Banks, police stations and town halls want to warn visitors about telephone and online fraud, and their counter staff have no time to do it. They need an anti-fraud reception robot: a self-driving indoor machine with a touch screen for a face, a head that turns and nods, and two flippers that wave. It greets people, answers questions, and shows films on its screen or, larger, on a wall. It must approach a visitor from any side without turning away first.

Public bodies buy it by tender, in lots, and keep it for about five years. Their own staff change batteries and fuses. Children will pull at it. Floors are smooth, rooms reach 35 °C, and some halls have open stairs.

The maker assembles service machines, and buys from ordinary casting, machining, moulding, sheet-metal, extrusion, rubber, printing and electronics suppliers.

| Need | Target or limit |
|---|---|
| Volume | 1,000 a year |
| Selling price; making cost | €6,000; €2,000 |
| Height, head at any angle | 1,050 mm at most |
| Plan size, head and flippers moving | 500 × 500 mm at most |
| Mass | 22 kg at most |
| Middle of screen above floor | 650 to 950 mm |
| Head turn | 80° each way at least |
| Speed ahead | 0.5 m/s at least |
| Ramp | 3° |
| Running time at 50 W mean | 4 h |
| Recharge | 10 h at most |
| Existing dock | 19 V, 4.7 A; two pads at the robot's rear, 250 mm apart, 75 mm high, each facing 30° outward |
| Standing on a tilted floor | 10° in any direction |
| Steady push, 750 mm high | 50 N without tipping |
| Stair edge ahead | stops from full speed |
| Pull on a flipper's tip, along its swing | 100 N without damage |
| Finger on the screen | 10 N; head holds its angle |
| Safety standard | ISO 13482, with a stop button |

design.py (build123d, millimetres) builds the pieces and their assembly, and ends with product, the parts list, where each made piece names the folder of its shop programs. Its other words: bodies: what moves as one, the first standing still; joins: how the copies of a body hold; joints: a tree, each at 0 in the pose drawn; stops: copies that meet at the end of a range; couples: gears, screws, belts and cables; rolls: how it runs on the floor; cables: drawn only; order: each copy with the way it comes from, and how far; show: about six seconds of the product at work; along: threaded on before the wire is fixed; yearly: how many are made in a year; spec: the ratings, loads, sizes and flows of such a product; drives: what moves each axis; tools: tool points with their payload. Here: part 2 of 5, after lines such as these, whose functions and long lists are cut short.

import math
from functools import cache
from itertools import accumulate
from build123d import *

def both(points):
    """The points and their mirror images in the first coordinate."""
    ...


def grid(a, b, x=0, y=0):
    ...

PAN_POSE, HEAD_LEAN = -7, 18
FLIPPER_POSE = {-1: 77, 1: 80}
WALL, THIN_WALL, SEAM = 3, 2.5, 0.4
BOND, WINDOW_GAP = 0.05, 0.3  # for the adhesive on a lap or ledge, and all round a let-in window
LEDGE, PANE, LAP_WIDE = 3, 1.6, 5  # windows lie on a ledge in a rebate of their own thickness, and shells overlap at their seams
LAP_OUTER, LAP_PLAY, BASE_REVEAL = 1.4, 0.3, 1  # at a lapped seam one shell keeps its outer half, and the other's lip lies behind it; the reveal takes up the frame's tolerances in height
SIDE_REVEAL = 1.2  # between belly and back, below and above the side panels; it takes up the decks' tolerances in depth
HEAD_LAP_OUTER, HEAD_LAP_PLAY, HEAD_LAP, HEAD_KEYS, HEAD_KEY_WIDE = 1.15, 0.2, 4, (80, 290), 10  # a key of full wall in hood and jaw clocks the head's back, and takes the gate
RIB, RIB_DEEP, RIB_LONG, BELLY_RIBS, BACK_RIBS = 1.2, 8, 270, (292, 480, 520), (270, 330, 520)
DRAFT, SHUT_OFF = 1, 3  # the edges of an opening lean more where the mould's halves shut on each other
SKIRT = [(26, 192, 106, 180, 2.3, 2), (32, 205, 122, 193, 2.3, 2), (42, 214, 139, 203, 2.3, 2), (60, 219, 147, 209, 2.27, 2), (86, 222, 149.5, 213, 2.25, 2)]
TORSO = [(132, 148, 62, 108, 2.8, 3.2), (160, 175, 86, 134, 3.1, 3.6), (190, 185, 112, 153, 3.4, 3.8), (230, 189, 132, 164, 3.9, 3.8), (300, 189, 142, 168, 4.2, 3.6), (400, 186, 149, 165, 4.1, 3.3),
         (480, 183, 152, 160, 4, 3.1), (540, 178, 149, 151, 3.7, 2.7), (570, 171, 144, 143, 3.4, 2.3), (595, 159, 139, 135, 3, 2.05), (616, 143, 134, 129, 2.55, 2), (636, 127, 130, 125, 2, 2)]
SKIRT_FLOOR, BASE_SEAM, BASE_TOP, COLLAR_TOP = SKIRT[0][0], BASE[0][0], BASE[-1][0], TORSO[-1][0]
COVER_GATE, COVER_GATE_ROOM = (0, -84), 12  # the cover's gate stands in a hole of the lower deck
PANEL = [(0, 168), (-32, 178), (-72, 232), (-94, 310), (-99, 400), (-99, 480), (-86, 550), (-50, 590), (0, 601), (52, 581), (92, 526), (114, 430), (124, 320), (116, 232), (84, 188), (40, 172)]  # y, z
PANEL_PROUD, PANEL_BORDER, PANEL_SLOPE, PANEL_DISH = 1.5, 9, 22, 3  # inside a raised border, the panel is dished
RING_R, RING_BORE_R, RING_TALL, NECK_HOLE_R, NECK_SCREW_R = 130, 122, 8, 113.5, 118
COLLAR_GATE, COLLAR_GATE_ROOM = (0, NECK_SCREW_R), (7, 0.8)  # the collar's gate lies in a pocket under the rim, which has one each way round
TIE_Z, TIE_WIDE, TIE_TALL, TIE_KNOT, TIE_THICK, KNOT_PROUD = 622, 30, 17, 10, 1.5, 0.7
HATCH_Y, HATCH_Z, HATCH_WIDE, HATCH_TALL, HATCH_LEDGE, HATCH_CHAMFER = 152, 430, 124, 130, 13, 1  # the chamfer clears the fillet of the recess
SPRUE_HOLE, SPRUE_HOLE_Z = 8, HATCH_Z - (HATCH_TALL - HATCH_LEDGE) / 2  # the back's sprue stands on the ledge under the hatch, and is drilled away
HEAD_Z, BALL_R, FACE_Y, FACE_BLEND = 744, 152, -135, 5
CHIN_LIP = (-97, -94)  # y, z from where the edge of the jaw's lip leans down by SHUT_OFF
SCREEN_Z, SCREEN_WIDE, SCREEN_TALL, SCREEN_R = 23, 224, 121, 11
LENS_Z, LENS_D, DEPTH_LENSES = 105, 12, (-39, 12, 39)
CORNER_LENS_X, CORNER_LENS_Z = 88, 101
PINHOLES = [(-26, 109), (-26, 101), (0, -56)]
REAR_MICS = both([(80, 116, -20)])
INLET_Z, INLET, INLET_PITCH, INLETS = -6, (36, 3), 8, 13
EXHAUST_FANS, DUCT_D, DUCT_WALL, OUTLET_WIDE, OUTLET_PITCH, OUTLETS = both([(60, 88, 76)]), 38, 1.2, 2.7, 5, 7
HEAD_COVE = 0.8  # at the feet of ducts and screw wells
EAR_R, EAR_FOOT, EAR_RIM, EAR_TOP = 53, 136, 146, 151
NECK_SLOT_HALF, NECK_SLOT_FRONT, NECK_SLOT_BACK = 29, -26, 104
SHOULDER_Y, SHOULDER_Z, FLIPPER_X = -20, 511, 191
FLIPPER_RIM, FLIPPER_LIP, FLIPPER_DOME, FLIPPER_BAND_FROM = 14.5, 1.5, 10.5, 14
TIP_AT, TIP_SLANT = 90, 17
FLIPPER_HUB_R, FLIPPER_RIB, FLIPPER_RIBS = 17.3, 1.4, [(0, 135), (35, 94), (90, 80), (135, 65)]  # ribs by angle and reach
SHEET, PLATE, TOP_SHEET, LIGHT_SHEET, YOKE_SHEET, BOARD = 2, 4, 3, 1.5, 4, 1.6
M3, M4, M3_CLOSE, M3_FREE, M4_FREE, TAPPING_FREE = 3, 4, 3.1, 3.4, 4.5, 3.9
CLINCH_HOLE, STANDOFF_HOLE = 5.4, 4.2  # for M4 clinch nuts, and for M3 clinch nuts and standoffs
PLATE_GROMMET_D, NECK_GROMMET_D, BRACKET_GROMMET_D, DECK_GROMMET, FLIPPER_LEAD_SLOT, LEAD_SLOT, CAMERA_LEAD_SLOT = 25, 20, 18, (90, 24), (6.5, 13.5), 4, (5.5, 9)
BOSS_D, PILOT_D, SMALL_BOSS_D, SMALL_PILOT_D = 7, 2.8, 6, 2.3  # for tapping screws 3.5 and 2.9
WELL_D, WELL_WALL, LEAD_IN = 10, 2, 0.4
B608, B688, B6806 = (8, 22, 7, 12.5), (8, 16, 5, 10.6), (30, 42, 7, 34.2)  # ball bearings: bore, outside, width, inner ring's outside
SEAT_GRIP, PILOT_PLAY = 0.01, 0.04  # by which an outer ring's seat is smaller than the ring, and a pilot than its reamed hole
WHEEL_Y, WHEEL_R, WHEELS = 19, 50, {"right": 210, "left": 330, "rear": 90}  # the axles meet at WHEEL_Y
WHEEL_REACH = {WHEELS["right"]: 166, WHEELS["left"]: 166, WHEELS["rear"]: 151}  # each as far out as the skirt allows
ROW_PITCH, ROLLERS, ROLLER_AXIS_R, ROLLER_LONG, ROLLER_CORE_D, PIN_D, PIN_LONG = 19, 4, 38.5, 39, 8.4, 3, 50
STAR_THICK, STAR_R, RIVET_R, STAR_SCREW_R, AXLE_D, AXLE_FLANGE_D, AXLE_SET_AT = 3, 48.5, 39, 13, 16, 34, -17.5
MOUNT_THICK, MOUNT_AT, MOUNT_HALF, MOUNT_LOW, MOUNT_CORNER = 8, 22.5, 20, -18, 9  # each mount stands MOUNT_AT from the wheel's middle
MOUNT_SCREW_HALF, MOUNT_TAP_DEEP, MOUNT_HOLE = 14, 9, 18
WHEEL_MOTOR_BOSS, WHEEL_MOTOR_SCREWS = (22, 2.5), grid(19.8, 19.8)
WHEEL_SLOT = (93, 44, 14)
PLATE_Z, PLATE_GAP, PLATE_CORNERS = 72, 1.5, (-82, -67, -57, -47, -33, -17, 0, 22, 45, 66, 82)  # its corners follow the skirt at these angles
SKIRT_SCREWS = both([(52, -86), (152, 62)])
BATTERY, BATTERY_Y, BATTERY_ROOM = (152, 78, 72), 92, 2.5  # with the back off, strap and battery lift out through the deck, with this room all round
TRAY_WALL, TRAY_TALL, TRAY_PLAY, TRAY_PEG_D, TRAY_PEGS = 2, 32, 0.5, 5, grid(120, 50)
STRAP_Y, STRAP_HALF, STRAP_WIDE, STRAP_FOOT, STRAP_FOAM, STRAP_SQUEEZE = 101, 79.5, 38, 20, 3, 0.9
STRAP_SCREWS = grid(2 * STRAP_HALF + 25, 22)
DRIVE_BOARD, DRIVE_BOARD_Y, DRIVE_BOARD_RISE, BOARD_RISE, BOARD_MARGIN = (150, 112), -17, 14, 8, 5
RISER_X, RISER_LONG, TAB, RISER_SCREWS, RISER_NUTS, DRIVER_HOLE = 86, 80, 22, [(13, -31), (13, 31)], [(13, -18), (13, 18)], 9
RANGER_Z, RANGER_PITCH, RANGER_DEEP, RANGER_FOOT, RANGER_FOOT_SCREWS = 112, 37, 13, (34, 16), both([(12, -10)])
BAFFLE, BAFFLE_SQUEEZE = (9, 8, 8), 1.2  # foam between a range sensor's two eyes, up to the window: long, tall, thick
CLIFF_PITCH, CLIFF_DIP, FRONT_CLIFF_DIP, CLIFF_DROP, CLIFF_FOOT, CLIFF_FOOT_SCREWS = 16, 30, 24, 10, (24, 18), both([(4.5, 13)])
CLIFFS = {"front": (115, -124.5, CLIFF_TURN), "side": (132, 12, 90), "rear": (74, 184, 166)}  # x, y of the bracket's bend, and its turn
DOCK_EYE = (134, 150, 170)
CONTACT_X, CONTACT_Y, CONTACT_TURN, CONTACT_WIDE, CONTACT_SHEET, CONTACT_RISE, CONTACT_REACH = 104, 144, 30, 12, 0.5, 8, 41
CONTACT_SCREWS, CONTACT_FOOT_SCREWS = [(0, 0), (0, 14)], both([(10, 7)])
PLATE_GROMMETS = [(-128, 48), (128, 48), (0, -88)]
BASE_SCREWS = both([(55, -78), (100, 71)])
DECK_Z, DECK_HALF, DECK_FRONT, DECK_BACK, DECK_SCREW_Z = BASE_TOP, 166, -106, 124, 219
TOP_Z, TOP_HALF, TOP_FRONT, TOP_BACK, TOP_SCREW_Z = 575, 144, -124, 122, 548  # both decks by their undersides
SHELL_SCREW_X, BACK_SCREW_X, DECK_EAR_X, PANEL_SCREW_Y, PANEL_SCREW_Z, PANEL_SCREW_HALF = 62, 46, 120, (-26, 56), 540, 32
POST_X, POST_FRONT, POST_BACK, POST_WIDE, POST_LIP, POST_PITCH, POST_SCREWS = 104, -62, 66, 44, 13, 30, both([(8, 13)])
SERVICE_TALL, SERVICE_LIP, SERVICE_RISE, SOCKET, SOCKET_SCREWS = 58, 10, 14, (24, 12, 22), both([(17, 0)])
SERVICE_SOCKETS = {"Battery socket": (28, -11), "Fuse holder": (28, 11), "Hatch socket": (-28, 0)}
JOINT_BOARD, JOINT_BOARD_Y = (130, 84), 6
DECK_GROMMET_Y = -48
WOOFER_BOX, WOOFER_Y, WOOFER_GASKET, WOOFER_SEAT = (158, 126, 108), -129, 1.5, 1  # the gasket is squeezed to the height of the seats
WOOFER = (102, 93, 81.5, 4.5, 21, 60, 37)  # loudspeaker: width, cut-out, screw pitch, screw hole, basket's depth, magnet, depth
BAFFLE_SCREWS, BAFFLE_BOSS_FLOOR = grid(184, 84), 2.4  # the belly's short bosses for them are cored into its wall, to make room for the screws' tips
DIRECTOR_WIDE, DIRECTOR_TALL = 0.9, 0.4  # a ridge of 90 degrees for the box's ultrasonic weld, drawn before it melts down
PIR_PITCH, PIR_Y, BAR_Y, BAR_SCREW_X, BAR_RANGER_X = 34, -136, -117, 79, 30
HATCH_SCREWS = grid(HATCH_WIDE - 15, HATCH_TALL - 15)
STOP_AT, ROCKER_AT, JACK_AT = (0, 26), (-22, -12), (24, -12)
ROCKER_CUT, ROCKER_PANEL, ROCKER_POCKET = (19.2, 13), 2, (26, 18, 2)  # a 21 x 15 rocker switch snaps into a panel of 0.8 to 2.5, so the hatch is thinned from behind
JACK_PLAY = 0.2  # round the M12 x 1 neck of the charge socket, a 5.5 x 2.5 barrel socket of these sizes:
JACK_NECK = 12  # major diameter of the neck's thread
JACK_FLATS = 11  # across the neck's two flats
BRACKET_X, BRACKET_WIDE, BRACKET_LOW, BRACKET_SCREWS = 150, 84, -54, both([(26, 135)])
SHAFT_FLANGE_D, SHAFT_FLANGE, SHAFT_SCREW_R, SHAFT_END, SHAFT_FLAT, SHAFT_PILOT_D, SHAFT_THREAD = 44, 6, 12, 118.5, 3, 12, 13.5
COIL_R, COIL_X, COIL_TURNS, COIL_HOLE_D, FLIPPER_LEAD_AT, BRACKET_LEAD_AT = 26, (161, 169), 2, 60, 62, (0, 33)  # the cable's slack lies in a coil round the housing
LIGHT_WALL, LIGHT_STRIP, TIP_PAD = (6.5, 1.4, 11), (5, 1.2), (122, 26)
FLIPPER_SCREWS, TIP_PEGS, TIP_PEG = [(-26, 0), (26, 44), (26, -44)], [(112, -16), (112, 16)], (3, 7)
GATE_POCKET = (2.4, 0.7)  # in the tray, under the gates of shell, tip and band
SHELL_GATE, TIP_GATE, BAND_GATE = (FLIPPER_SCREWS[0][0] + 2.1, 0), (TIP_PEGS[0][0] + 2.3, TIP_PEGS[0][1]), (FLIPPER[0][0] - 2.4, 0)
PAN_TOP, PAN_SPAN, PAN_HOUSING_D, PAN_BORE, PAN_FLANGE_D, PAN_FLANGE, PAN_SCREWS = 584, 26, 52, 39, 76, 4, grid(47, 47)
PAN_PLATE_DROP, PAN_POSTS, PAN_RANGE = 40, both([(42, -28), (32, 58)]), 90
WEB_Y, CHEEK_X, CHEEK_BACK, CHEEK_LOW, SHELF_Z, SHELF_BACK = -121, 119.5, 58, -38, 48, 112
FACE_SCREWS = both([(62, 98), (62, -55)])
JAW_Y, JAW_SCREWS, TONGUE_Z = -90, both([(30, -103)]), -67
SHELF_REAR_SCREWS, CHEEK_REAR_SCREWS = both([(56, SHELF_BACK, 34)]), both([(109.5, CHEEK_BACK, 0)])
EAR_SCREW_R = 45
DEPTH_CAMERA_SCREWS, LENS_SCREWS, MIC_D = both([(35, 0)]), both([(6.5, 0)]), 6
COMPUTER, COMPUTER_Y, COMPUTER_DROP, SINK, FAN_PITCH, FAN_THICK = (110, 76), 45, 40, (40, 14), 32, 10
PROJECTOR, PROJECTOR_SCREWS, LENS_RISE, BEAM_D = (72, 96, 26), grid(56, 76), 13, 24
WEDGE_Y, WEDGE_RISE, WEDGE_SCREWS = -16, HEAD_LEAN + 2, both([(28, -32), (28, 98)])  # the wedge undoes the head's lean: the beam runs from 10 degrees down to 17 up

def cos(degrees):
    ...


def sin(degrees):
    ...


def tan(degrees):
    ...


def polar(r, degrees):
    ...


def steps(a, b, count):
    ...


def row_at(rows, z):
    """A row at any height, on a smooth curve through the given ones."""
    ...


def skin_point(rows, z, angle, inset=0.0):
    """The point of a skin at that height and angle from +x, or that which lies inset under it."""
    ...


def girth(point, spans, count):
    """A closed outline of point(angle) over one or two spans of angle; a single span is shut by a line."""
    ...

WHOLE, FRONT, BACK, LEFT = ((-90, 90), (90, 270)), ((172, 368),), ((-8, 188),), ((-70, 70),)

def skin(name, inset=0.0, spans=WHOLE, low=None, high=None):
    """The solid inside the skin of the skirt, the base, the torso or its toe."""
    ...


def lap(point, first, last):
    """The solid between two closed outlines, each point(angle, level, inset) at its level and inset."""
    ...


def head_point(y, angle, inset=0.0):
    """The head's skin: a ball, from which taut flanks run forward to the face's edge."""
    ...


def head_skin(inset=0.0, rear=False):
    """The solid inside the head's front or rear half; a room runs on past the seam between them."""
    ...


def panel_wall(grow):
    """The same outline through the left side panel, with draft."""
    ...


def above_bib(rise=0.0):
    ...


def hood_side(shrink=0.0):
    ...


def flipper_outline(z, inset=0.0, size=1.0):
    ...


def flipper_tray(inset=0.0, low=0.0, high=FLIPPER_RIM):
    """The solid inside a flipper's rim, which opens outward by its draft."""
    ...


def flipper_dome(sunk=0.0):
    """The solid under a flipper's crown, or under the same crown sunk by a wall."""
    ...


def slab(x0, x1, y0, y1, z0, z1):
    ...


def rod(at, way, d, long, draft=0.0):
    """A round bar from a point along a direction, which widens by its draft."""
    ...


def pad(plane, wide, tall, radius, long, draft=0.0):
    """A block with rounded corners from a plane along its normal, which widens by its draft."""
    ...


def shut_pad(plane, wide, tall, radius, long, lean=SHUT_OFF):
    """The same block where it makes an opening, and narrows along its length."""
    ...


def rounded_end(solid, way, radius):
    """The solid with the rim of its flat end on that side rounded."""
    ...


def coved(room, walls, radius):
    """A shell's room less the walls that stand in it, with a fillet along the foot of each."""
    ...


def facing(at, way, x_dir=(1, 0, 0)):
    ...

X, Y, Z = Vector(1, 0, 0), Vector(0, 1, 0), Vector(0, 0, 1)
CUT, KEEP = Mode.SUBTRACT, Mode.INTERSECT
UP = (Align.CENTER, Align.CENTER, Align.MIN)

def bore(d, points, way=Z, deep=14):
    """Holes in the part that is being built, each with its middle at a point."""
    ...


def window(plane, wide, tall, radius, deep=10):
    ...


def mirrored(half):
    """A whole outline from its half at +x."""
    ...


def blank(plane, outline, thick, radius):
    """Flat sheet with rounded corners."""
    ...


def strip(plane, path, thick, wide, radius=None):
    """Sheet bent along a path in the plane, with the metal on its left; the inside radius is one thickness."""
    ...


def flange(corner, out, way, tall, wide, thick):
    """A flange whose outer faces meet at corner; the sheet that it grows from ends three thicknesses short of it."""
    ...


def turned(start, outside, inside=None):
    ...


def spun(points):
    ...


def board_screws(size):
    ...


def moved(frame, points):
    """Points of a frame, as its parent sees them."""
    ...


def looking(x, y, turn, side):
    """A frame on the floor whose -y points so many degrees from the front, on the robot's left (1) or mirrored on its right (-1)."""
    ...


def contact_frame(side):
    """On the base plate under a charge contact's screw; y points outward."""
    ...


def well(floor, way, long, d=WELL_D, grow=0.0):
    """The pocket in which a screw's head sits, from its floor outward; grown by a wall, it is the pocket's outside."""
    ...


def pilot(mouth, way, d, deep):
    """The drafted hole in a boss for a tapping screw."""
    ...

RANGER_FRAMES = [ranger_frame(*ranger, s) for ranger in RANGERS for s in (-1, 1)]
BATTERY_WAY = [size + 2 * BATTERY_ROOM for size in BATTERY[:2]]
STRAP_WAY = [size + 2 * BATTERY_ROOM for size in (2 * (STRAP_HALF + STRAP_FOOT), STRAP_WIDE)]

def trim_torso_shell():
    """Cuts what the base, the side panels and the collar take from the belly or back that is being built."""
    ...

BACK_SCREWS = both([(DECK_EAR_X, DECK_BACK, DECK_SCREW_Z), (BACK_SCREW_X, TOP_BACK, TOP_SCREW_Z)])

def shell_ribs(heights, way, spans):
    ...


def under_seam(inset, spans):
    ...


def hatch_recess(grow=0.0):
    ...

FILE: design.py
def make_back():
    screws = [(x, HATCH_Y, HATCH_Z + z) for x, z in HATCH_SCREWS]
    with BuildPart() as room:
        add(coved(under_seam(WALL, BACK), [hatch_recess(WALL)], WALL / 2))
        add(shell_ribs(BACK_RIBS, Y, BACK), mode=CUT)
        add([well(p, Y, 45, grow=WELL_WALL) for p in BACK_SCREWS], mode=CUT)
        add([rod(Vector(p) - Y * 11, Y, SMALL_BOSS_D, 10, DRAFT / 2) for p in screws], mode=CUT)
    with BuildPart() as back:
        add(skin("torso", 0, BACK))
        add(slab(-250, 250, -60, SIDE_REVEAL / 2, 100, 700), mode=CUT)
        add(under_seam(LAP_OUTER, BACK) & slab(-250, 250, -60, LAP_WIDE + SIDE_REVEAL, 100, 700), mode=CUT)  # for the belly's lips
        trim_torso_shell()
        add(room.part, mode=CUT)
        add([hatch_recess(), *[well(p, Y, 45) for p in BACK_SCREWS]], mode=CUT)
        way_in = pad(facing((0, HATCH_Y - 5, HATCH_Z), Y), HATCH_WIDE - 2 * HATCH_LEDGE, HATCH_TALL - 2 * HATCH_LEDGE, 8, 8)
        add([way_in, rod((0, HATCH_Y - WALL - 1, SPRUE_HOLE_Z), Y, SPRUE_HOLE, WALL + 2)] + [rod(Vector(p) - Y, Y, M4_FREE, 5) for p in BACK_SCREWS] + [pilot(p, -Y, SMALL_PILOT_D, 9) for p in screws], mode=CUT)
    return back.part


def jack_hole():
    """For the charge socket; its two flats keep it from turning."""
    half = (JACK_FLATS + JACK_PLAY) / 2
    return rod((0, 0, 0), Z, JACK_NECK + JACK_PLAY, WALL) & slab(-JACK_NECK, JACK_NECK, -half, half, 0, WALL)


def make_hatch():
    """Service hatch, with the stop button, the main switch, the charger's socket and vents"""
    with BuildPart() as hatch:
        with BuildSketch():
            RectangleRounded(HATCH_WIDE, HATCH_TALL, 7.5)
            with Locations(*HATCH_SCREWS):
                Circle(M3_FREE / 2, mode=CUT)
            with Locations(STOP_AT):
                Circle(16.2 / 2, mode=CUT)  # for a 16 mm panel button
            with Locations(ROCKER_AT):
                Rectangle(*ROCKER_CUT, mode=CUT)
            with Locations((0, -39)), GridLocations(7, 0, 12, 1):
                SlotOverall(20, 3, rotation=90, mode=CUT)
        extrude(amount=WALL)
        chamfer(hatch.faces().sort_by(Axis.Z)[0].outer_wire().edges(), HATCH_CHAMFER)
        add([shut_pad(Plane((*ROCKER_AT, 0)), *ROCKER_POCKET, WALL - ROCKER_PANEL), Pos(JACK_AT) * jack_hole()], mode=CUT)
    return hatch.part


PANEL_BOSSES = [(DECK_HALF, y, DECK_SCREW_Z) for y in PANEL_SCREW_Y] + [(BRACKET_X, SHOULDER_Y + s * PANEL_SCREW_HALF, PANEL_SCREW_Z) for s in (-1, 1)]


PANEL_LIP_IN, PANEL_LIP_Z = WALL + 0.15, (186, 588)  # belly and back lie on a lip round the panel


def under_panel(inset):
    return skin("torso", inset, LEFT, 149, 613)


def dished(inset, low, high):
    """The solid under a side panel's skin."""
    outline = Edge.make_spline(PANEL, periodic=True)
    edge = [tuple(outline @ f)[:2] for f in steps(0, 1, 300)]

    def point(z, angle):
        at = skin_point(TORSO, z, angle).Y, z
        t = min(max(min(math.dist(at, p) for p in edge) - PANEL_BORDER, 0) / PANEL_SLOPE, 1)
        return skin_point(TORSO, z, angle, inset + PANEL_DISH * t * t * (3 - 2 * t))

    return Solid.make_loft([girth(lambda a: point(z, a), LEFT, 56) for z in steps(low, high, 58)])


@cache
def side_panel():
    with BuildPart() as lip:
        add(skin("torso", PANEL_LIP_IN, LEFT, 150, 612))
        add(panel_wall(LAP_WIDE), mode=KEEP)
        add(slab(0, 250, -200, 200, *PANEL_LIP_Z), mode=KEEP)
    with BuildPart() as room:
        add(dished(WALL - PANEL_PROUD, 148, 614))
        add(panel_wall(-2 * SEAM - THIN_WALL), mode=KEEP)
        add(under_panel(PANEL_LIP_IN + SHEET))
        add([rod(p, X, BOSS_D, 35, DRAFT / 2) for p in PANEL_BOSSES], mode=CUT)
    with BuildPart() as panel:
        add(dished(-PANEL_PROUD, 150, 612))
        add(panel_wall(-2 * SEAM), mode=KEEP)
        add(lip.part)
        add([room.part, slab(0, 120, -200, 200, 100, 700)], mode=CUT)
        add([rod((170, SHOULDER_Y, SHOULDER_Z), X, COIL_HOLE_D, 20, DRAFT)] + [pilot(p, X, PILOT_D, row_at(TORSO, p[2])[0] - WALL - 1 - p[0]) for p in PANEL_BOSSES], mode=CUT)
    return panel.part


def handed(part, side, about=Plane.YZ):
    """The part as drawn for the robot's left (1), or its mirror image for the right (-1)."""
    with BuildPart() as piece:
        add(part)
        if side < 0:
            mirror(about=about, mode=Mode.REPLACE)
    return piece.part


def make_side_panel(side):
    return handed(side_panel(), side)


NECK_SCREWS = [polar(NECK_SCREW_R, a) for a in (55, 125, 235, 305)]


def make_collar():
    with BuildPart() as collar:
        add(skin("torso", low=545))
        add(above_bib(SEAM), mode=KEEP)
        add(rounded_end(skin("torso", WALL, low=544, high=COLLAR_TOP - WALL), Z, WALL / 2), mode=CUT)
        with BuildSketch(Plane.XY.offset(COLLAR_TOP)):
            Circle(NECK_HOLE_R)
            with Locations(*NECK_SCREWS):
                Circle(M3_FREE / 2)
        extrude(amount=-WALL - 0.01, mode=CUT)
    return collar.part


def make_neck_ring():
    """The collar's rolled rim, in which the head's ball turns; a piece of its own, since it overhangs the collar"""
    with BuildPart() as ring:
        with BuildSketch(Plane.XZ):
            with BuildLine():
                Polyline((RING_BORE_R + 0.3, RING_TALL - 2), (RING_BORE_R, 2), (NECK_HOLE_R, 2), (NECK_HOLE_R, 0), (RING_BORE_R + 2.2, 0), (RING_BORE_R + 2.5, RING_TALL - 2.4),
                         (RING_R - 2.6, RING_TALL - 3), (RING_R - 2.2, 0), (RING_R, 0), (RING_R - 0.3, RING_TALL - 4))
                Spline((RING_R - 0.3, RING_TALL - 4), (RING_BORE_R + 3, RING_TALL), (RING_BORE_R + 0.3, RING_TALL - 2), tangents=[(-0.08, 1), (-0.08, -1)])
            make_face()
        revolve(axis=Axis.Z)
        with Locations(*NECK_SCREWS):
            Cylinder(M3_FREE / 2, 6, mode=CUT)
        add([rod(Vector(COLLAR_GATE) * s, Z, *COLLAR_GATE_ROOM, -3 * DRAFT) for s in (-1, 1)], mode=CUT)
    return ring.part


def make_bow_tie():
    with BuildPart() as tie:
        with BuildSketch(Plane.XZ.offset(120)) as bow:
            with Locations((0, TIE_Z)):
                Polygon((-TIE_WIDE / 2, -TIE_TALL / 2 - 2), (0, -TIE_KNOT / 2), (TIE_WIDE / 2, -TIE_TALL / 2 - 2), (TIE_WIDE / 2, TIE_TALL / 2 + 2), (0, TIE_KNOT / 2), (-TIE_WIDE / 2, TIE_TALL / 2 + 2), align=None)
            fillet(bow.vertices(), 4)
        extrude(amount=25)
        add(skin("torso", -TIE_THICK, low=545), mode=KEEP)
        add(pad(facing((0, -120, TIE_Z), -Y), TIE_KNOT - 3, TIE_KNOT - 1, 2.5, 25) & skin("torso", -TIE_THICK - KNOT_PROUD, low=545))
        add(skin("torso", low=545), mode=CUT)
    return tie.part


# ================================================================ head shells
def ear_hole(shrink=0.0):
    return rod((-170, 0, 0), X, 2 * (EAR_R + SEAM - shrink), 340)


def neck_slot(end, shrink=0.0):
    """The half of the slot for the pan hub that ends at this y."""
    way, half = math.copysign(1, end), NECK_SLOT_HALF - shrink
    narrow = half - (abs(end) + 5) * tan(SHUT_OFF)
    with BuildPart() as slot:
        with BuildSketch(Plane.XY.offset(-170)) as outline:
            Polygon(*[(way * x, y) for x, y in ((half, -way * 5), (narrow, end - way * shrink), (-narrow, end - way * shrink), (-half, -way * 5))], align=None)
            fillet([v for v in outline.vertices() if abs(v.Y) > 6], 18 - shrink)
        extrude(amount=80, dir=Z)
    return slot.part.solid()


MIC = Vector(PINHOLES[2][0], FACE_Y + THIN_WALL, PINHOLES[2][1])


def head_lap(inset, front, back, draft):
    """The solid inside the head's seam, so far under the skin there; with a positive draft it narrows toward the face."""
    return lap(lambda a, y: head_point(0, a, inset - y * tan(draft)) + Y * y, (front,), (back,))


def head_keys(wide):
    return [Rot(0, -a, 0) * slab(BALL_R - 10, BALL_R + 10, -10, 10, -wide / 2, wide / 2) for a in HEAD_KEYS]


@cache
def head_rebate():
    """In hood and jaw, for the lip of the head's back."""
    return head_lap(HEAD_LAP_OUTER, -HEAD_LAP - SEAM, 1, DRAFT).cut(*head_keys(HEAD_KEY_WIDE))


def head_lip():
    """It stops short of the ears."""
    with BuildPart() as lip:
        add(head_lap(HEAD_LAP_OUTER + HEAD_LAP_PLAY, -HEAD_LAP, 1, DRAFT))
        add(head_lap(THIN_WALL - 0.08, -HEAD_LAP - 1, 2, -DRAFT / 2), mode=CUT)
        add([*head_keys(HEAD_KEY_WIDE + 2 * SEAM), slab(-200, 200, -10, 10, -EAR_R - 2, EAR_R + 2), slab(-NECK_SLOT_HALF - 1, NECK_SLOT_HALF + 1, -10, 10, -200, 0)], mode=CUT)
    return lip.solids()


def make_hood():
    with BuildPart() as room:
        add(head_skin(THIN_WALL))
        add([rod((x, WEB_Y, z), -Y, SMALL_BOSS_D, 14, DRAFT / 2) for x, z in FACE_SCREWS] + [rod(MIC + Y * 2.5, -Y, MIC_D + 3.5, 4)], mode=CUT)
    with BuildPart() as face:
        add(head_skin())
        add(hood_side(WINDOW_GAP), mode=KEEP)
        add(room.part, mode=CUT)
        add(head_skin(THIN_WALL / 2) - hood_side(LAP_WIDE + WINDOW_GAP), mode=CUT)  # for the jaw's lip
        add(head_rebate(), mode=CUT)
        with BuildSketch(Plane.XZ.offset(-FACE_Y)):
            with Locations((0, SCREEN_Z)):
                RectangleRounded(SCREEN_WIDE, SCREEN_TALL, SCREEN_R)
            with Locations(*[(x, LENS_Z) for x in DEPTH_LENSES], *both([(CORNER_LENS_X, CORNER_LENS_Z)])):
                Circle(LENS_D / 2)
            with Locations(*PINHOLES):
                Circle(1.5)
        extrude(amount=-THIN_WALL - 0.01, mode=CUT)
        add([pilot((x, WEB_Y, z), -Y, SMALL_PILOT_D, 11) for x, z in FACE_SCREWS] + [rod(MIC, Y, MIC_D + 0.1, 4)], mode=CUT)
    return face.part


def over_chin(sunk=0.0):
    y, z = CHIN_LIP
    corners = [(y, z - sunk), (y, z + 10), (y - 30, z + 10), (y - 30, z - sunk - 30 * tan(SHUT_OFF))]
    return Solid.extrude(Face(Wire.make_polygon([(-250, *p) for p in corners])), (500, 0, 0))


def make_jaw():
    with BuildPart() as room:
        add(head_skin(THIN_WALL))
        add([rod((x, JAW_Y, z), -Y, SMALL_BOSS_D, 30, DRAFT / 2) for x, z in JAW_SCREWS], mode=CUT)
    with BuildPart() as jaw:
        add(head_skin())
        add([hood_side(LAP_WIDE), over_chin(), ear_hole(), neck_slot(NECK_SLOT_FRONT)], mode=CUT)
        add(room.part, mode=CUT)
        add(hood_side() - head_skin(THIN_WALL / 2 + BOND), mode=CUT)  # leaves a lip, on which the hood is bonded
        add(head_rebate(), mode=CUT)
        add([pilot((x, JAW_Y, z), -Y, SMALL_PILOT_D, 13) for x, z in JAW_SCREWS], mode=CUT)
    return jaw.part


REAR_SCREWS = SHELF_REAR_SCREWS + CHEEK_REAR_SCREWS


ON_WEDGE = Location((0, WEDGE_Y, SHELF_Z + LIGHT_SHEET), (WEDGE_RISE, 0, 0)) * Pos(0, PROJECTOR[1] / 2 + 2, LIGHT_SHEET)  # under the projector's middle


def beam_height():
    """Where the projector's beam leaves the ball."""
    start, ahead = moved(ON_WEDGE, [(0, 0, LENS_RISE), (0, 1, LENS_RISE)])
    along = start.dot(ahead - start)
    return round((start + (ahead - start) * (math.sqrt(along**2 + BALL_R**2 - start.length**2) - along)).Z)


BEAM_Z = beam_height()


def beam(shrink=0.0):
    return rod((0, 60, BEAM_Z), Y, BEAM_D + 2 * LEDGE - 2 * shrink, 80)


WINDOW_SEAT = PANE - 0.2 + BOND  # under the skin, where the projector's window lies
EXHAUST_SCREWS = [(x + math.copysign(1, x) * k * FAN_PITCH / 2, y, z - k * FAN_PITCH / 2) for x, y, z in EXHAUST_FANS for k in (-1, 1)]


def duct(at):
    """From an exhaust fan's face to the skin."""
    return rod(at, Y, DUCT_D + 2 * DUCT_WALL, 60, DRAFT / 2) - rod(at, Y, DUCT_D, 60, -DRAFT / 2)


def outlet(at):
    """A round grille of upright slits, where a duct meets the skin."""
    half = OUTLET_PITCH * (OUTLETS - 1) / 2
    return [pad(facing(Vector(at) + X * x, Y), OUTLET_WIDE, 2 * math.sqrt((DUCT_D / 2 - 1.5) ** 2 - (abs(x) + 0.8) ** 2), 1.2, 60, DRAFT / 2) for x in steps(-half, half, OUTLETS - 1)]


def make_head_back():
    """With the projector's window, two microphones, the inlets and the exhaust fans' ducts"""
    with BuildPart() as room:
        add(coved(head_skin(THIN_WALL, True), [duct(p) for p in EXHAUST_FANS] + [well(p, Y, 75, WELL_D - 2, WELL_WALL) for p in REAR_SCREWS], HEAD_COVE))
        add([rod(Vector(p) - Y * 2.5, Y, MIC_D + 3, 22, DRAFT / 2) for p in REAR_MICS], mode=CUT)
        add([rod(p, Y, SMALL_BOSS_D, 45, DRAFT / 2) for p in EXHAUST_SCREWS], mode=CUT)
        add(beam(-1.5) - head_skin(WINDOW_SEAT + THIN_WALL, True), mode=CUT)  # keeps the window's ledge a wall thick
    with BuildPart() as vents:
        with BuildSketch(Plane.XZ.offset(-125)):
            with Locations((0, INLET_Z)), GridLocations(INLET_PITCH, 0, INLETS, 1):
                SlotOverall(*INLET, rotation=90)
        extrude(amount=-35)
        add([slit for p in EXHAUST_FANS for slit in outlet(p)])
    with BuildPart() as back:
        add(head_skin(0, True))
        add([slab(-200, 200, -10, SEAM, -200, 200), ear_hole(), neck_slot(NECK_SLOT_BACK)], mode=CUT)
        add(room.part, mode=CUT)
        add([well(p, Y, 75, WELL_D - 2) for p in REAR_SCREWS] + [beam(LEDGE), *vents.solids()], mode=CUT)
        add(beam() - head_skin(WINDOW_SEAT, True), mode=CUT)
        add([hole for p in REAR_MICS for hole in (rod(p, -Y, MIC_D + 0.1, 4), rod(Vector(p) - Y, Y, 3, 22, DRAFT))], mode=CUT)
        add([rod(Vector(p) - Y, Y, M3_FREE, 5) for p in REAR_SCREWS], mode=CUT)
        add([pilot((x, y, z), Y, SMALL_PILOT_D, math.sqrt((BALL_R - THIN_WALL - 1) ** 2 - x * x - z * z) - y) for x, y, z in EXHAUST_SCREWS], mode=CUT)
        add(head_lip())
    return back.part


def make_projector_window():
    with BuildPart() as glass:
        add(beam(WINDOW_GAP))
        add(head_skin(0, True), mode=KEEP)
        add(head_skin(PANE - 0.2, True), mode=CUT)
    return glass.part


def ear_dome(inset=0.0):
    """Along z, from the head's middle."""
    r, rim, top = EAR_R - inset, EAR_RIM - inset, EAR_TOP - inset
    with BuildPart() as dome:
        with BuildSketch(Plane.XZ):
            with BuildLine():
                Polyline((0, top), (0, EAR_FOOT), (r, EAR_FOOT), (r - 0.3, rim))
                TangentArc((0, top), (r - 0.3, rim), tangent=(1, 0))
            make_face()
        revolve(axis=Axis.Z)
    return dome.part


def make_ear():
    with BuildPart() as ear:
        add(ear_dome())
        add(ear_dome(THIN_WALL), mode=CUT)
        fillet(ear.edges().filter_by(GeomType.CIRCLE).filter_by_position(Axis.Z, EAR_RIM - THIN_WALL - 0.01, EAR_RIM - THIN_WALL + 0.01), THIN_WALL / 2)
        add([rod((x, 0, CHEEK_X), Z, SMALL_BOSS_D, EAR_RIM - CHEEK_X, DRAFT / 2) for x in (-EAR_SCREW_R, EAR_SCREW_R)])
        add([pilot((x, 0, CHEEK_X), Z, SMALL_PILOT_D, 22) for x in (-EAR_SCREW_R, EAR_SCREW_R)], mode=CUT)
    return ear.part


# ================================================================ flippers
FLIPPER_BOSS_Z = 6  # where the tray's screw seats meet the crown's bosses
SHAFT_SCREWS = [polar(SHAFT_SCREW_R, a) for a in steps(30, 330, 5)]


def flipper_band_room(shrink=0.0):
    return pad(Plane((FLIPPER_BAND_FROM + 100, 0, THIN_WALL + shrink)), 200 - 2 * shrink, 200, 1, FLIPPER_RIM + 2, SHUT_OFF)


def flipper_fence(inset, thick, low, high, start=FLIPPER_BAND_FROM + 4):
    """A thin wall that follows the band, so far inside the flipper's edge; its outside leans in by the draft."""
    lean = lambda z: (z - THIN_WALL) * tan(DRAFT / 2)
    with BuildPart() as fence:
        add(Solid.make_loft([flipper_outline(z, inset + lean(z)) for z in (low, high)], ruled=True))
        add(Solid.make_loft([flipper_outline(z, inset + thick - lean(z)) for z in (low - 1, high + 1)], ruled=True), mode=CUT)
        add(Solid.make_wedge(200, 20, 200, 20 * tan(DRAFT), 0, 200, 200, Plane((start, 100, 0), x_dir=X, z_dir=-Y)), mode=KEEP)
    return fence.part


def make_flipper_tray():
    """Ribs lead a pull on the tip into the shaft's flange; a low fence backs the band, and a high one carries the light strip."""
    top, tall = FLIPPER_RIM - 0.5, FLIPPER_RIM - 2
    with BuildPart() as ribs:
        for angle, reach in FLIPPER_RIBS:
            rib = pad(facing(((FLIPPER_HUB_R + reach) / 2, 0, top), -Z), reach - FLIPPER_HUB_R, FLIPPER_RIB, 0.3, tall, DRAFT / 2)
            add([Rot(0, 0, a) * rib for a in {angle, -angle}])
        add(spun([(FLIPPER_HUB_R + s * half, z) for s, half, z in ((-1, 1, top - tall), (1, 1, top - tall), (1, 0.8, top), (-1, 0.8, top))]))
        add(flipper_tray(THIN_WALL / 2), mode=KEEP)
    with BuildPart() as tray:
        add(flipper_tray())
        add([rounded_end(flipper_tray(THIN_WALL, THIN_WALL, FLIPPER_RIM + 1), -Z, THIN_WALL / 2), flipper_band_room()], mode=CUT)
        add([rod((*p, THIN_WALL), -Z, *GATE_POCKET, -3 * DRAFT) for p in (TIP_GATE, BAND_GATE)], mode=CUT)
        add([ribs.part, flipper_fence(THIN_WALL + 0.75, 1.2, 1, THIN_WALL + 2), flipper_fence(*LIGHT_WALL[:2], 1, LIGHT_WALL[2])])
        add([rod((x, y, FLIPPER_BOSS_Z), -Z, 11, FLIPPER_BOSS_Z - 1, 3 * DRAFT) for x, y in FLIPPER_SCREWS])
        add([rod((x, y, THIN_WALL - 1), Z, TIP_PEG[0], TIP_PEG[1] + 1, -DRAFT / 2) for x, y in TIP_PEGS])
        add(rod((*SHELL_GATE, FLIPPER_BOSS_Z), -Z, *GATE_POCKET, -3 * DRAFT), mode=CUT)
        add([rod((x, y, FLIPPER_BOSS_Z - THIN_WALL), -Z, 6.5, 5, 3 * DRAFT) for x, y in FLIPPER_SCREWS], mode=CUT)
        with Locations(*FLIPPER_SCREWS, *SHAFT_SCREWS):
            Cylinder(M3_FREE / 2, 20, mode=CUT)
        window(Plane(Rot(0, 0, FLIPPER_LEAD_AT) * Pos(COIL_R, 0)), *FLIPPER_LEAD_SLOT, 1)
        Cylinder(SHAFT_PILOT_D / 2 + 0.1, 20, mode=CUT)
    return tray.part


def make_flipper_washer():
    """It spreads the load of the shaft's six screws over the tray's floor"""
    with BuildPart() as washer:
        Cylinder(FLIPPER_HUB_R - 1.3, LIGHT_SHEET, align=UP)
        bore(SHAFT_PILOT_D + 0.5, [(0, 0)])
        bore(M3_FREE, SHAFT_SCREWS)
    return washer.part


def make_flipper_band():
    """The smoked window round the flipper's edge, through which the light strip shows."""
    with BuildPart() as band:
        add(flipper_tray())
        add(flipper_band_room(BOND), mode=KEEP)
        add(flipper_tray(THIN_WALL, 1, FLIPPER_RIM + 1), mode=CUT)
    return band.part


def tip_side(shrink=0.0):
    return Location((TIP_AT, 0, 0), (0, 0, -TIP_SLANT)) * slab(shrink, 150, -150, 150, 0, 50)


@cache
def flipper_crown():
    with BuildPart() as crown:
        add(flipper_dome())
        extrude(crown.faces().sort_by(Axis.Z)[0], FLIPPER_LIP, -Z)
        add(flipper_dome(THIN_WALL), mode=CUT)
    return crown.part


def make_flipper_shell(side):
    with BuildPart() as shell:
        add(flipper_crown())
        add(tip_side(), mode=CUT)
        with BuildPart() as bosses:
            add([rod((x, y, FLIPPER_BOSS_Z), Z, SMALL_BOSS_D, 25, DRAFT / 2) for x, y in FLIPPER_SCREWS])
            add(flipper_dome(THIN_WALL / 2).fuse(slab(-60, 60, -55, 55, 0, FLIPPER_RIM + FLIPPER_LIP)), mode=KEEP)
        add([pilot((x, y, FLIPPER_BOSS_Z), Z, SMALL_PILOT_D, 15) for x, y in FLIPPER_SCREWS], mode=CUT)
    return handed(shell.part, -side, Plane.XZ)


def make_flipper_tip(side):
    """Its two sockets are bonded over the tray's pegs."""
    foot = THIN_WALL + BOND
    with BuildPart() as tip:
        add(flipper_crown())
        add(tip_side(BOND), mode=KEEP)
        with BuildPart():
            add([rod((x, y, foot), Z, SMALL_BOSS_D, 28, DRAFT / 2) for x, y in TIP_PEGS])
            add(flipper_dome(THIN_WALL / 2).fuse(slab(100, 124, -24, 24, 0, FLIPPER_RIM + FLIPPER_LIP)), mode=KEEP)
        add([pilot((x, y, foot), Z, TIP_PEG[0] + WINDOW_GAP, 17) for x, y in TIP_PEGS], mode=CUT)
    return handed(tip.part, -side, Plane.XZ)


def flipper_frame(side):
    raised = FLIPPER_POSE[side]
    return Plane((side * FLIPPER_X, SHOULDER_Y, SHOULDER_Z), x_dir=(0, -sin(raised), -cos(raised)), z_dir=(side, 0, 0)).location


NECK = Location((0, 0, HEAD_Z), (0, 0, PAN_POSE))
HEAD = NECK * Location((0, 0, 0), (-HEAD_LEAN, 0, 0))


# ================================================================ omniwheels
ROW_INNER = ROW_PITCH / 2 - STAR_THICK
ROLLER_GAP = 0.5
MOUNT_TOP = PLATE_Z - WHEEL_R
MOUNT_SCREWS = grid(2 * MOUNT_SCREW_HALF, 2 * MOUNT_AT + MOUNT_THICK)
AXLE = (-26, [(AXLE_D - 0.05, -ROW_INNER), (AXLE_FLANGE_D, ROW_INNER), (AXLE_D - 0.05, 14), (12, MOUNT_AT), (B608[0], MOUNT_AT + B608[2] + 0.5)], [(8, -9), (0, MOUNT_AT + B608[2] + 0.5)])
AXLE_SCREWS = [polar(STAR_SCREW_R, a) for a in steps(0, 360, 2 * ROLLERS)[:-1]]

def make_axle():
    """Bored for the motor's 8 mm shaft; its journal runs in a 608 bearing."""
    with BuildPart() as axle:
        add(turned(*AXLE))
        bore(M3, AXLE_SCREWS, deep=2 * ROW_INNER + 1)
        bore(M4, [(AXLE_D / 2 - 1, 0, AXLE_SET_AT)], X, 9)
    return axle.part


def make_star():
    """Half of a row's hub: two of them, riveted face to face, hold the rollers' pins."""
    end, floor = ROLLER_LONG / 2 + ROLLER_GAP, 2 * ROLLER_AXIS_R - WHEEL_R - 1
    with BuildPart() as star:
        with BuildSketch(mode=Mode.PRIVATE) as pocket:
            with BuildLine():
                Polyline((floor + 4, end), (WHEEL_R + 5, end), (WHEEL_R + 5, -end), (floor + 4, -end))
                ThreePointArc((floor + 4, -end), (floor, 0), (floor + 4, end))
            make_face()
            fillet(pocket.vertices().group_by(Axis.X)[0], 1)
        with BuildSketch():
            Circle(STAR_R)
            Circle(AXLE_D / 2 + 0.05, mode=CUT)
            with PolarLocations(0, ROLLERS):
                add(pocket.sketch, mode=CUT)
            with PolarLocations(RIVET_R, ROLLERS, 45):
                Circle(3.1 / 2, mode=CUT)
            with PolarLocations(STAR_SCREW_R, ROLLERS):
                Circle(M3_FREE / 2, mode=CUT)
        extrude(amount=STAR_THICK)
        add([Rot(0, 0, a) * rod((ROLLER_AXIS_R, -PIN_LONG / 2 - 0.1, 0), Y, PIN_D, PIN_LONG + 0.2) for a in steps(0, 360, ROLLERS)[:-1]], mode=CUT)
    return star.part


def roller_core(hollow):
    end, taper = ROLLER_LONG / 2 + ROLLER_GAP / 2, ROLLER_LONG / 2 * tan(DRAFT / 2)
    inside = [(PIN_D / 2 + 0.1 + abs(z) / end * taper, z) for z in (end, 0, -end)] if hollow else [(0, end), (0, -end)]
    return spun([(ROLLER_CORE_D / 2 - 2 * taper, -end), (ROLLER_CORE_D / 2, 0), (ROLLER_CORE_D / 2 - 2 * taper, end), *inside])


def make_roller_core():
    with BuildPart() as core:
        add(roller_core(True))
    return core.part


def make_tyre():
    """A barrel whose side is an arc of the wheel's rim."""
    end = ROLLER_LONG / 2
    tip = math.sqrt(WHEEL_R**2 - end**2) - ROLLER_AXIS_R
    with BuildPart() as tyre:
        with BuildSketch(Plane.XZ):
            with BuildLine():
                Polyline((tip, -end), (0, -end), (0, end), (tip, end))
                ThreePointArc((tip, end), (WHEEL_R - ROLLER_AXIS_R, 0), (tip, -end))
            make_face()
        revolve(axis=Axis.Z)
        add(roller_core(False), mode=CUT)
    return tyre.part


MOUNT_OUTLINE = mirrored([(MOUNT_HALF - MOUNT_CORNER, MOUNT_LOW), (MOUNT_HALF, MOUNT_LOW + MOUNT_CORNER), (MOUNT_HALF, MOUNT_TOP)])
MOTOR_SEAT, BEARING_SEAT = (WHEEL_MOTOR_BOSS[0] + 0.1, WHEEL_MOTOR_BOSS[1] + 0.5), (B608[1] - SEAT_GRIP, B608[2])


def wheel_mount(seat, screws):
    d, deep = seat
    with BuildPart() as mount:
        with BuildSketch():
            Polygon(*MOUNT_OUTLINE, align=None)
            Circle(MOUNT_HOLE / 2, mode=CUT)
        extrude(amount=MOUNT_THICK)
        add(spun([(0, MOUNT_THICK - deep), (d / 2, MOUNT_THICK - deep), (d / 2, MOUNT_THICK - LEAD_IN), (d / 2 + LEAD_IN, MOUNT_THICK), (0, MOUNT_THICK)]), mode=CUT)
        bore(M4, both([(MOUNT_SCREW_HALF, MOUNT_TOP, MOUNT_THICK / 2)]), Y, 2 * MOUNT_TAP_DEEP)
        if screws:
            bore(M3_FREE, screws, deep=20)
    return mount.part


def make_motor_mount():
    return wheel_mount(MOTOR_SEAT, WHEEL_MOTOR_SCREWS)


def make_bearing_mount():
    return wheel_mount(BEARING_SEAT, [])


# ================================================================ frame
def over_wheel(angle):
    """On the base plate's underside over a wheel; y points outward."""
    x, y = polar(WHEEL_REACH[angle], angle)
    return Location((x, WHEEL_Y + y, 0), (0, 0, angle - 90))


CLIFF_FRAMES, DOCK_FRAMES = [looking(*at, s) for at in CLIFFS.values() for s in (-1, 1)], [looking(*DOCK_EYE, s) for s in (-1, 1)]
RISER_FRAMES = [Location((s * RISER_X, 0, 0), (0, 0, 90 - 90 * s)) for s in (-1, 1)]
POST_FRAMES = [Location((s * POST_X, y, 0), (0, 0, turn)) for y, turn in ((POST_FRONT, 0), (POST_BACK, 180)) for s in (-1, 1)]
CLIFF_SCREWS = both([(CLIFF_PITCH / 2, 0)])
RISER_HOLES, RISER_TOPS = [[p for frame in RISER_FRAMES for p in moved(frame, points)] for points in (RISER_SCREWS, RISER_NUTS)]
POST_HOLES = [p for frame in POST_FRAMES for p in moved(frame, POST_SCREWS)]
PLATE_NUTS = RISER_HOLES + moved(Pos(0, STRAP_Y), STRAP_SCREWS)
DRIVE_BOARD_SCREWS = board_screws(DRIVE_BOARD) + [(-35, 51), (-3, -6), *both([(60, 3)])]  # four more bear the push on the plugs
DRIVE_BOARD_POSTS, JOINT_BOARD_POSTS = moved(Pos(0, DRIVE_BOARD_Y), DRIVE_BOARD_SCREWS), moved(Pos(0, JOINT_BOARD_Y), board_screws(JOINT_BOARD))
RISER_TALL, POST_TALL = DECK_Z - PLATE_Z - PLATE, TOP_Z - DECK_Z - SHEET
SERVICE_Z, SERVICE_SCREWS = TOP_Z - POST_TALL / 2 + POST_PITCH, grid(2 * POST_X, POST_PITCH)


def make_base_plate():
    corners = [skin_point(SKIRT, PLATE_Z, angle, WALL + PLATE_GAP) for angle in PLATE_CORNERS]
    with BuildPart() as plate:
        add(blank(Plane.XY, mirrored([(round(p.X, 1), round(p.Y, 1)) for p in corners]), PLATE, 60))
        for angle in WHEELS.values():
            window(Plane(over_wheel(angle)), *WHEEL_SLOT)
            bore(M4_FREE, moved(over_wheel(angle), MOUNT_SCREWS))
        bore(CLINCH_HOLE, SKIRT_SCREWS + PLATE_NUTS)
        bore(STANDOFF_HOLE, DRIVE_BOARD_POSTS)
        bore(PLATE_GROMMET_D, PLATE_GROMMETS)
        bore(TRAY_PEG_D + 0.3, moved(Pos(0, BATTERY_Y), TRAY_PEGS))
        bore(M3, [p for frames, points in ((RANGER_FRAMES, RANGER_FOOT_SCREWS), (CLIFF_FRAMES + DOCK_FRAMES, CLIFF_FOOT_SCREWS)) for frame in frames for p in moved(frame, points)])
        bore(M3_FREE, [p for s in (-1, 1) for p in moved(Pos(0, 0, -PLATE_Z - PLATE) * contact_frame(s), CONTACT_FOOT_SCREWS)])
    return plate.part


def make_riser():
    """A driver reaches the foot's screws through the top tab."""
    with BuildPart() as riser:
        add(strip(Plane.XZ, [(TAB, RISER_TALL), (0, RISER_TALL), (0, 0), (TAB, 0)], SHEET, RISER_LONG))
        window(facing((0, 0, RISER_TALL / 2), X, Y), 40, RISER_TALL - 40, 12)
        bore(M4_FREE, RISER_SCREWS)
        bore(DRIVER_HOLE, [(x, y, RISER_TALL) for x, y in RISER_SCREWS])
        bore(CLINCH_HOLE, [(x, y, RISER_TALL) for x, y in RISER_NUTS])
    return riser.part


STRAP_UNDER = TRAY_WALL + BATTERY[2] + STRAP_FOAM - STRAP_SQUEEZE


def tray_room(grow=0.0):
    out = TRAY_PLAY + grow
    return rounded_end(pad(Plane.XY.offset(TRAY_WALL - grow), BATTERY[0] + 2 * out, BATTERY[1] + 2 * out, 4 + grow, TRAY_TALL, DRAFT), -Z, TRAY_WALL / 2 + grow)


def make_battery_tray():
    """It stops the pack on all four sides, and keeps it off the steel; its pegs stand in the base plate."""
    with BuildPart() as tray:
        add(tray_room(TRAY_WALL))
        add(tray_room(), mode=CUT)
        add([rod((x, y, 0), -Z, TRAY_PEG_D, PLATE - 1, -DRAFT) for x, y in TRAY_PEGS])
        add([pilot((x, y, TRAY_WALL), -Z, 2, PLATE - 1) for x, y in TRAY_PEGS], mode=CUT)
    return tray.part


def make_battery_strap():
    half = STRAP_HALF
    with BuildPart() as strap:
        add(strip(Plane.XZ, [(-half - STRAP_FOOT, 0), (-half, 0), (-half, STRAP_UNDER), (half, STRAP_UNDER), (half, 0), (half + STRAP_FOOT, 0)], LIGHT_SHEET, STRAP_WIDE))
        bore(M4_FREE, STRAP_SCREWS)
    return strap.part


def make_battery_pad():
    with BuildPart() as foam:
        add(pad(Plane.XY, BATTERY[0] - 12, STRAP_WIDE - 2, 3, STRAP_FOAM))
    return foam.part


RANGER_RISE, RANGER_SEAT, RANGER_WINDOW = RANGER_Z - PLATE_Z - PLATE, (RANGER_PITCH + 9, 13, 2), (18, 14, 5)
RANGER_WINDOW_Z = 17
RANGER_SCREWS = both([(RANGER_PITCH / 2, 0)])


def make_ranger_bracket():
    """Its foot points outward."""
    t, (wide, reach) = LIGHT_SHEET, RANGER_FOOT
    with BuildPart() as bracket:
        add(strip(Plane.YZ, [(-reach, 0), (t, 0), (t, RANGER_RISE)], t, wide))
        add(pad(facing((0, 0, RANGER_RISE), Y), *RANGER_SEAT, t))
        bore(M3_FREE, RANGER_FOOT_SCREWS)
        bore(STANDOFF_HOLE, [(x, 0, RANGER_RISE) for x, _ in RANGER_SCREWS], Y)
        window(facing((0, 0, RANGER_WINDOW_Z), Y), *RANGER_WINDOW)
    return bracket.part


def make_sensor_baffle():
    """Its round nose, at +x, meets an upright or a leaning window alike."""
    long, tall, thick = BAFFLE
    with BuildPart() as foam:
        with BuildSketch():
            with Locations((long - tall / 2, 0)):
                Circle(tall / 2)
                Rectangle(long - tall / 2, tall, align=(Align.MAX, Align.CENTER))
        extrude(amount=thick)
    return foam.part


def hung_seat(dip):
    """On a hanging bracket, under its sensor; z is the way that it looks."""
    return Rot(90 + dip, 0, 0) * Pos(0, -CLIFF_DROP)


def hung_bracket(dip):
    """It hangs under the base plate; its sensor's lead is laid into the open slot in the middle."""
    (wide, reach), long, seat = CLIFF_FOOT, CLIFF_DROP + 5, hung_seat(dip)
    with BuildPart() as bracket:
        add(strip(Plane.YZ, [(reach, 0), (0, 0), (long * sin(dip), -long * cos(dip))], LIGHT_SHEET, wide))
        bore(M3_FREE, CLIFF_FOOT_SCREWS, deep=4)
        bore(STANDOFF_HOLE, moved(seat, CLIFF_SCREWS), Plane(seat).z_dir, 4)
        window(Plane(seat * Pos(0, -CLIFF_DROP / 2)), LEAD_SLOT, CLIFF_DROP + LEAD_SLOT, 1.5, 4)
    return bracket.part


def make_cliff_bracket():
    return hung_bracket(CLIFF_DIP)


def make_front_cliff_bracket():
    return hung_bracket(FRONT_CLIFF_DIP)


def make_receiver_bracket():
    return hung_bracket(0)


def make_charge_contact():
    """A leaf that the dock's pad presses on."""
    with BuildPart() as contact:
        add(strip(Plane.YZ, [(-7, 0), (CONTACT_REACH, 0), (CONTACT_REACH, -14)], CONTACT_SHEET, CONTACT_WIDE, 2 * CONTACT_SHEET))
        bore(M3_FREE, CONTACT_SCREWS)
    return contact.part


def make_contact_holder():
    """Keeps the contact off the base plate: two bosses for each, on a cross of ribs."""
    bosses = CONTACT_SCREWS + CONTACT_FOOT_SCREWS
    top = facing((0, CONTACT_FOOT_SCREWS[0][1], CONTACT_RISE), -Z)
    with BuildPart() as holder:
        add([pad(top, 2, CONTACT_SCREWS[1][1], 0.3, CONTACT_RISE, DRAFT), pad(top, 2 * CONTACT_FOOT_SCREWS[1][0], 2, 0.3, CONTACT_RISE, DRAFT)])
        add([rod((x, y, CONTACT_RISE), -Z, SMALL_BOSS_D + 0.5, CONTACT_RISE, DRAFT) for x, y in bosses])
        add([pilot((x, y, CONTACT_RISE), -Z, SMALL_PILOT_D, CONTACT_RISE) for x, y in bosses], mode=CUT)
    return holder.part


def shell_flanges(level, way, front, back, screw_z, back_x, back_flanges, thick=SHEET):
    """A deck's flanges to which belly and back are screwed; screw_z is measured from the deck's underside, and the rear ones are given by middle and width."""
    tall = abs(screw_z - level) + 9
    add([flange((0, front, level), -Y, way, tall, 2 * SHELL_SCREW_X + 20, thick)] + [flange((x, back, level), Y, way, tall, wide, thick) for x, wide in back_flanges])
    bore(TAPPING_FREE, both([(SHELL_SCREW_X, front, screw_z)]), Y)
    bore(CLINCH_HOLE, both([(back_x, back, screw_z)]), Y)


def make_lower_deck():
    """Open behind, over the battery and its strap."""
    battery_x, battery_y, strap_x, strap_y = BATTERY_WAY[0] / 2, BATTERY_Y - BATTERY_WAY[1] / 2, STRAP_WAY[0] / 2, STRAP_Y - STRAP_WAY[1] / 2
    side, front, back, screw_z = DECK_HALF - 3 * SHEET, DECK_FRONT + 3 * SHEET, DECK_BACK - 3 * SHEET, DECK_SCREW_Z - DECK_Z
    with BuildPart() as deck:
        add(blank(Plane.XY, mirrored([(86, front), (130, -84), (side, -48), (side, 78), (DECK_EAR_X + 20, back), (strap_x, back), (strap_x, strap_y), (battery_x, strap_y), (battery_x, battery_y)]), SHEET, 5))
        shell_flanges(0, Z, DECK_FRONT, DECK_BACK, screw_z, DECK_EAR_X, both([(DECK_EAR_X, 24)]))
        for s in (-1, 1):
            add(flange((s * DECK_HALF, sum(PANEL_SCREW_Y) / 2, 0), X * s, Z, screw_z + 9, PANEL_SCREW_Y[1] - PANEL_SCREW_Y[0] + 20, SHEET))
            window(Plane((s * 134, 8, 0)), 28, 84, 10)
        window(Plane((0, JOINT_BOARD_Y, 0)), 96, 48, 12)
        bore(TAPPING_FREE, both([(DECK_HALF, y, screw_z) for y in PANEL_SCREW_Y]), X)
        bore(TAPPING_FREE, BASE_SCREWS)
        bore(COVER_GATE_ROOM, [COVER_GATE])
        bore(M4_FREE, RISER_TOPS)
        bore(CLINCH_HOLE, POST_HOLES)
        bore(STANDOFF_HOLE, JOINT_BOARD_POSTS)
        with BuildSketch(Plane.XY.offset(SHEET)), Locations((0, DECK_GROMMET_Y)):
            SlotOverall(*DECK_GROMMET)
        extrude(amount=-SHEET, mode=CUT)
    return deck.part


def make_post():
    """A channel with a tab at each end; the holes in its web lighten it."""
    with BuildPart() as post:
        add(strip(Plane.YZ, [(TAB, POST_TALL), (0, POST_TALL), (0, 0), (TAB, 0)], SHEET, POST_WIDE - 6 * SHEET))
        add([flange((s * POST_WIDE / 2, SHEET, POST_TALL / 2), X * s, -Y, POST_LIP, POST_TALL - 20, SHEET) for s in (-1, 1)])
        bore(16, [(0, 0, POST_TALL / 2 + k * POST_PITCH) for k in range(-5, 6)], Y)
        bore(STANDOFF_HOLE, [(0, 0, SERVICE_Z - DECK_Z - SHEET + z) for _, z in SERVICE_SCREWS[::2]], Y)
        bore(M4_FREE, POST_SCREWS)
        bore(CLINCH_HOLE, [(x, y, POST_TALL) for x, y in POST_SCREWS])
    return post.part


def make_service_panel():
    """Across the rear posts, behind the hatch: the battery's plug, the fuse and the hatch's own plug are all in reach there."""
    half = SERVICE_TALL / 2
    with BuildPart() as panel:
        add(strip(Plane.YZ, [(-half, SERVICE_LIP), (-half, 0), (half, 0), (half, SERVICE_LIP)], SHEET, 2 * POST_X + 20))
        for x, y in SERVICE_SOCKETS.values():
            window(Plane((x, y, 0)), SOCKET[0] + 0.6, SOCKET[1] + 0.6, 1)
            bore(STANDOFF_HOLE, moved(Pos(x, y), SOCKET_SCREWS))
        bore(M3_FREE, SERVICE_SCREWS)
    return panel.part


BRACKET_HOLES = both([(reach, SHOULDER_Y + y) for y, reach in BRACKET_SCREWS])


def make_top_deck():
    front, back = TOP_FRONT + 3 * TOP_SHEET, TOP_BACK - 3 * TOP_SHEET
    with BuildPart() as deck:
        add(blank(Plane.XY, mirrored([(82, front), (124, -84), (TOP_HALF, -58), (TOP_HALF, 30), (120, 78), (68, back)]), TOP_SHEET, 12))
        shell_flanges(TOP_SHEET, -Z, TOP_FRONT, TOP_BACK, TOP_SCREW_Z - TOP_Z, BACK_SCREW_X, [(0, 2 * BACK_SCREW_X + 20)], TOP_SHEET)
        window(Plane((0, -76, 0)), 108, 54, 14)
        window(Plane((0, 88, 0)), 76, 30, 12)
        bore(PAN_HOUSING_D + 0.15, [(0, 0)])
        bore(CLINCH_HOLE, PAN_SCREWS)
        bore(M4_FREE, POST_HOLES + BRACKET_HOLES)
        bore(M3_FREE, NECK_SCREWS)
        bore(M3_CLOSE, PAN_POSTS)
    return deck.part


# ================================================================ behind the belly
WOOFER_SCREWS = grid(WOOFER[2], WOOFER[2])


def make_baffle():
    """The woofer's front wall: z points forward, and its face lies on z = 0."""
    wide, tall, _ = WOOFER_BOX
    with BuildPart() as baffle:
        with BuildSketch() as face:
            RectangleRounded(wide, tall, 10)
            with Locations(*[(0, y) for _, y in BAFFLE_SCREWS[::2]]):
                SlotCenterToCenter(2 * BAFFLE_SCREWS[1][0], 13)
            Circle(WOOFER[1] / 2, mode=CUT)
        extrude(amount=-WALL)
        with BuildSketch(Plane.XY.offset(-WALL)):  # the lip that locates the box for welding
            for inset, mode in ((THIN_WALL + 0.15, Mode.ADD), (THIN_WALL + 1.75, CUT)):
                RectangleRounded(wide - 2 * inset, tall - 2 * inset, 10 - inset, mode=mode)
        extrude(amount=-2)
        with BuildSketch(Plane.XY.offset(-WALL)):  # the energy director, under the middle of the box's rim
            for inset, mode in (((THIN_WALL - DIRECTOR_WIDE) / 2, Mode.ADD), ((THIN_WALL + DIRECTOR_WIDE) / 2, CUT)):
                RectangleRounded(wide - 2 * inset, tall - 2 * inset, 10 - inset, mode=mode)
        extrude(amount=-DIRECTOR_TALL, taper=45)
        add([rod((x, y, -12), Z, BOSS_D, 10, DRAFT / 2) for x, y in WOOFER_SCREWS] + [rod((x, y, 0), Z, BOSS_D, WOOFER_SEAT) for x, y in WOOFER_SCREWS])
        add([pilot((x, y, WOOFER_SEAT), -Z, PILOT_D, 11) for x, y in WOOFER_SCREWS], mode=CUT)
        bore(TAPPING_FREE, BAFFLE_SCREWS)
    return baffle.part


def woofer_room(inset):
    wide, tall, deep = WOOFER_BOX
    return pad(facing((0, 0, 0), -Z), wide - 2 * inset, tall - 2 * inset, 10 - inset, deep - inset, -1.5 * DRAFT)


def make_woofer_box():
    with BuildPart() as box:
        for inset, mode in ((0, Mode.ADD), (THIN_WALL, CUT)):
            room = woofer_room(inset)
            add(room.fillet(6 - inset, room.faces().sort_by(Axis.Z)[0].edges()), mode=mode)
        bore(3.1, [(0, -40, -WOOFER_BOX[2])])  # for the lead, which is sealed in with hot-melt glue that is not drawn
    return box.part


def make_woofer_gasket():
    with BuildPart() as gasket:
        with BuildSketch():
            RectangleRounded(WOOFER[0] + 2, WOOFER[0] + 2, 16)
            Circle(WOOFER[1] / 2, mode=CUT)
        extrude(amount=WOOFER_GASKET)
        bore(BOSS_D + 0.5, WOOFER_SCREWS)
    return gasket.part


def make_sensor_bar():
    with BuildPart() as bar:
        add(pad(Plane.XY.offset(-LIGHT_SHEET), 2 * BAR_SCREW_X + 12, 16, 4, LIGHT_SHEET))
        bore(M3_FREE, both([(BAR_SCREW_X, 0)]))
        bore(STANDOFF_HOLE, both([(BAR_RANGER_X + x, 0) for x, _ in RANGER_SCREWS]))
    return bar.part


def bare_board(size, screws):
    with BuildPart() as board:
        add(pad(Plane.XY, *size, 3, BOARD))
        bore(3.2, screws)
    return board.part


def make_drive_board():
    return bare_board(DRIVE_BOARD, DRIVE_BOARD_SCREWS)


def make_joint_board():
    return bare_board(JOINT_BOARD, board_screws(JOINT_BOARD))
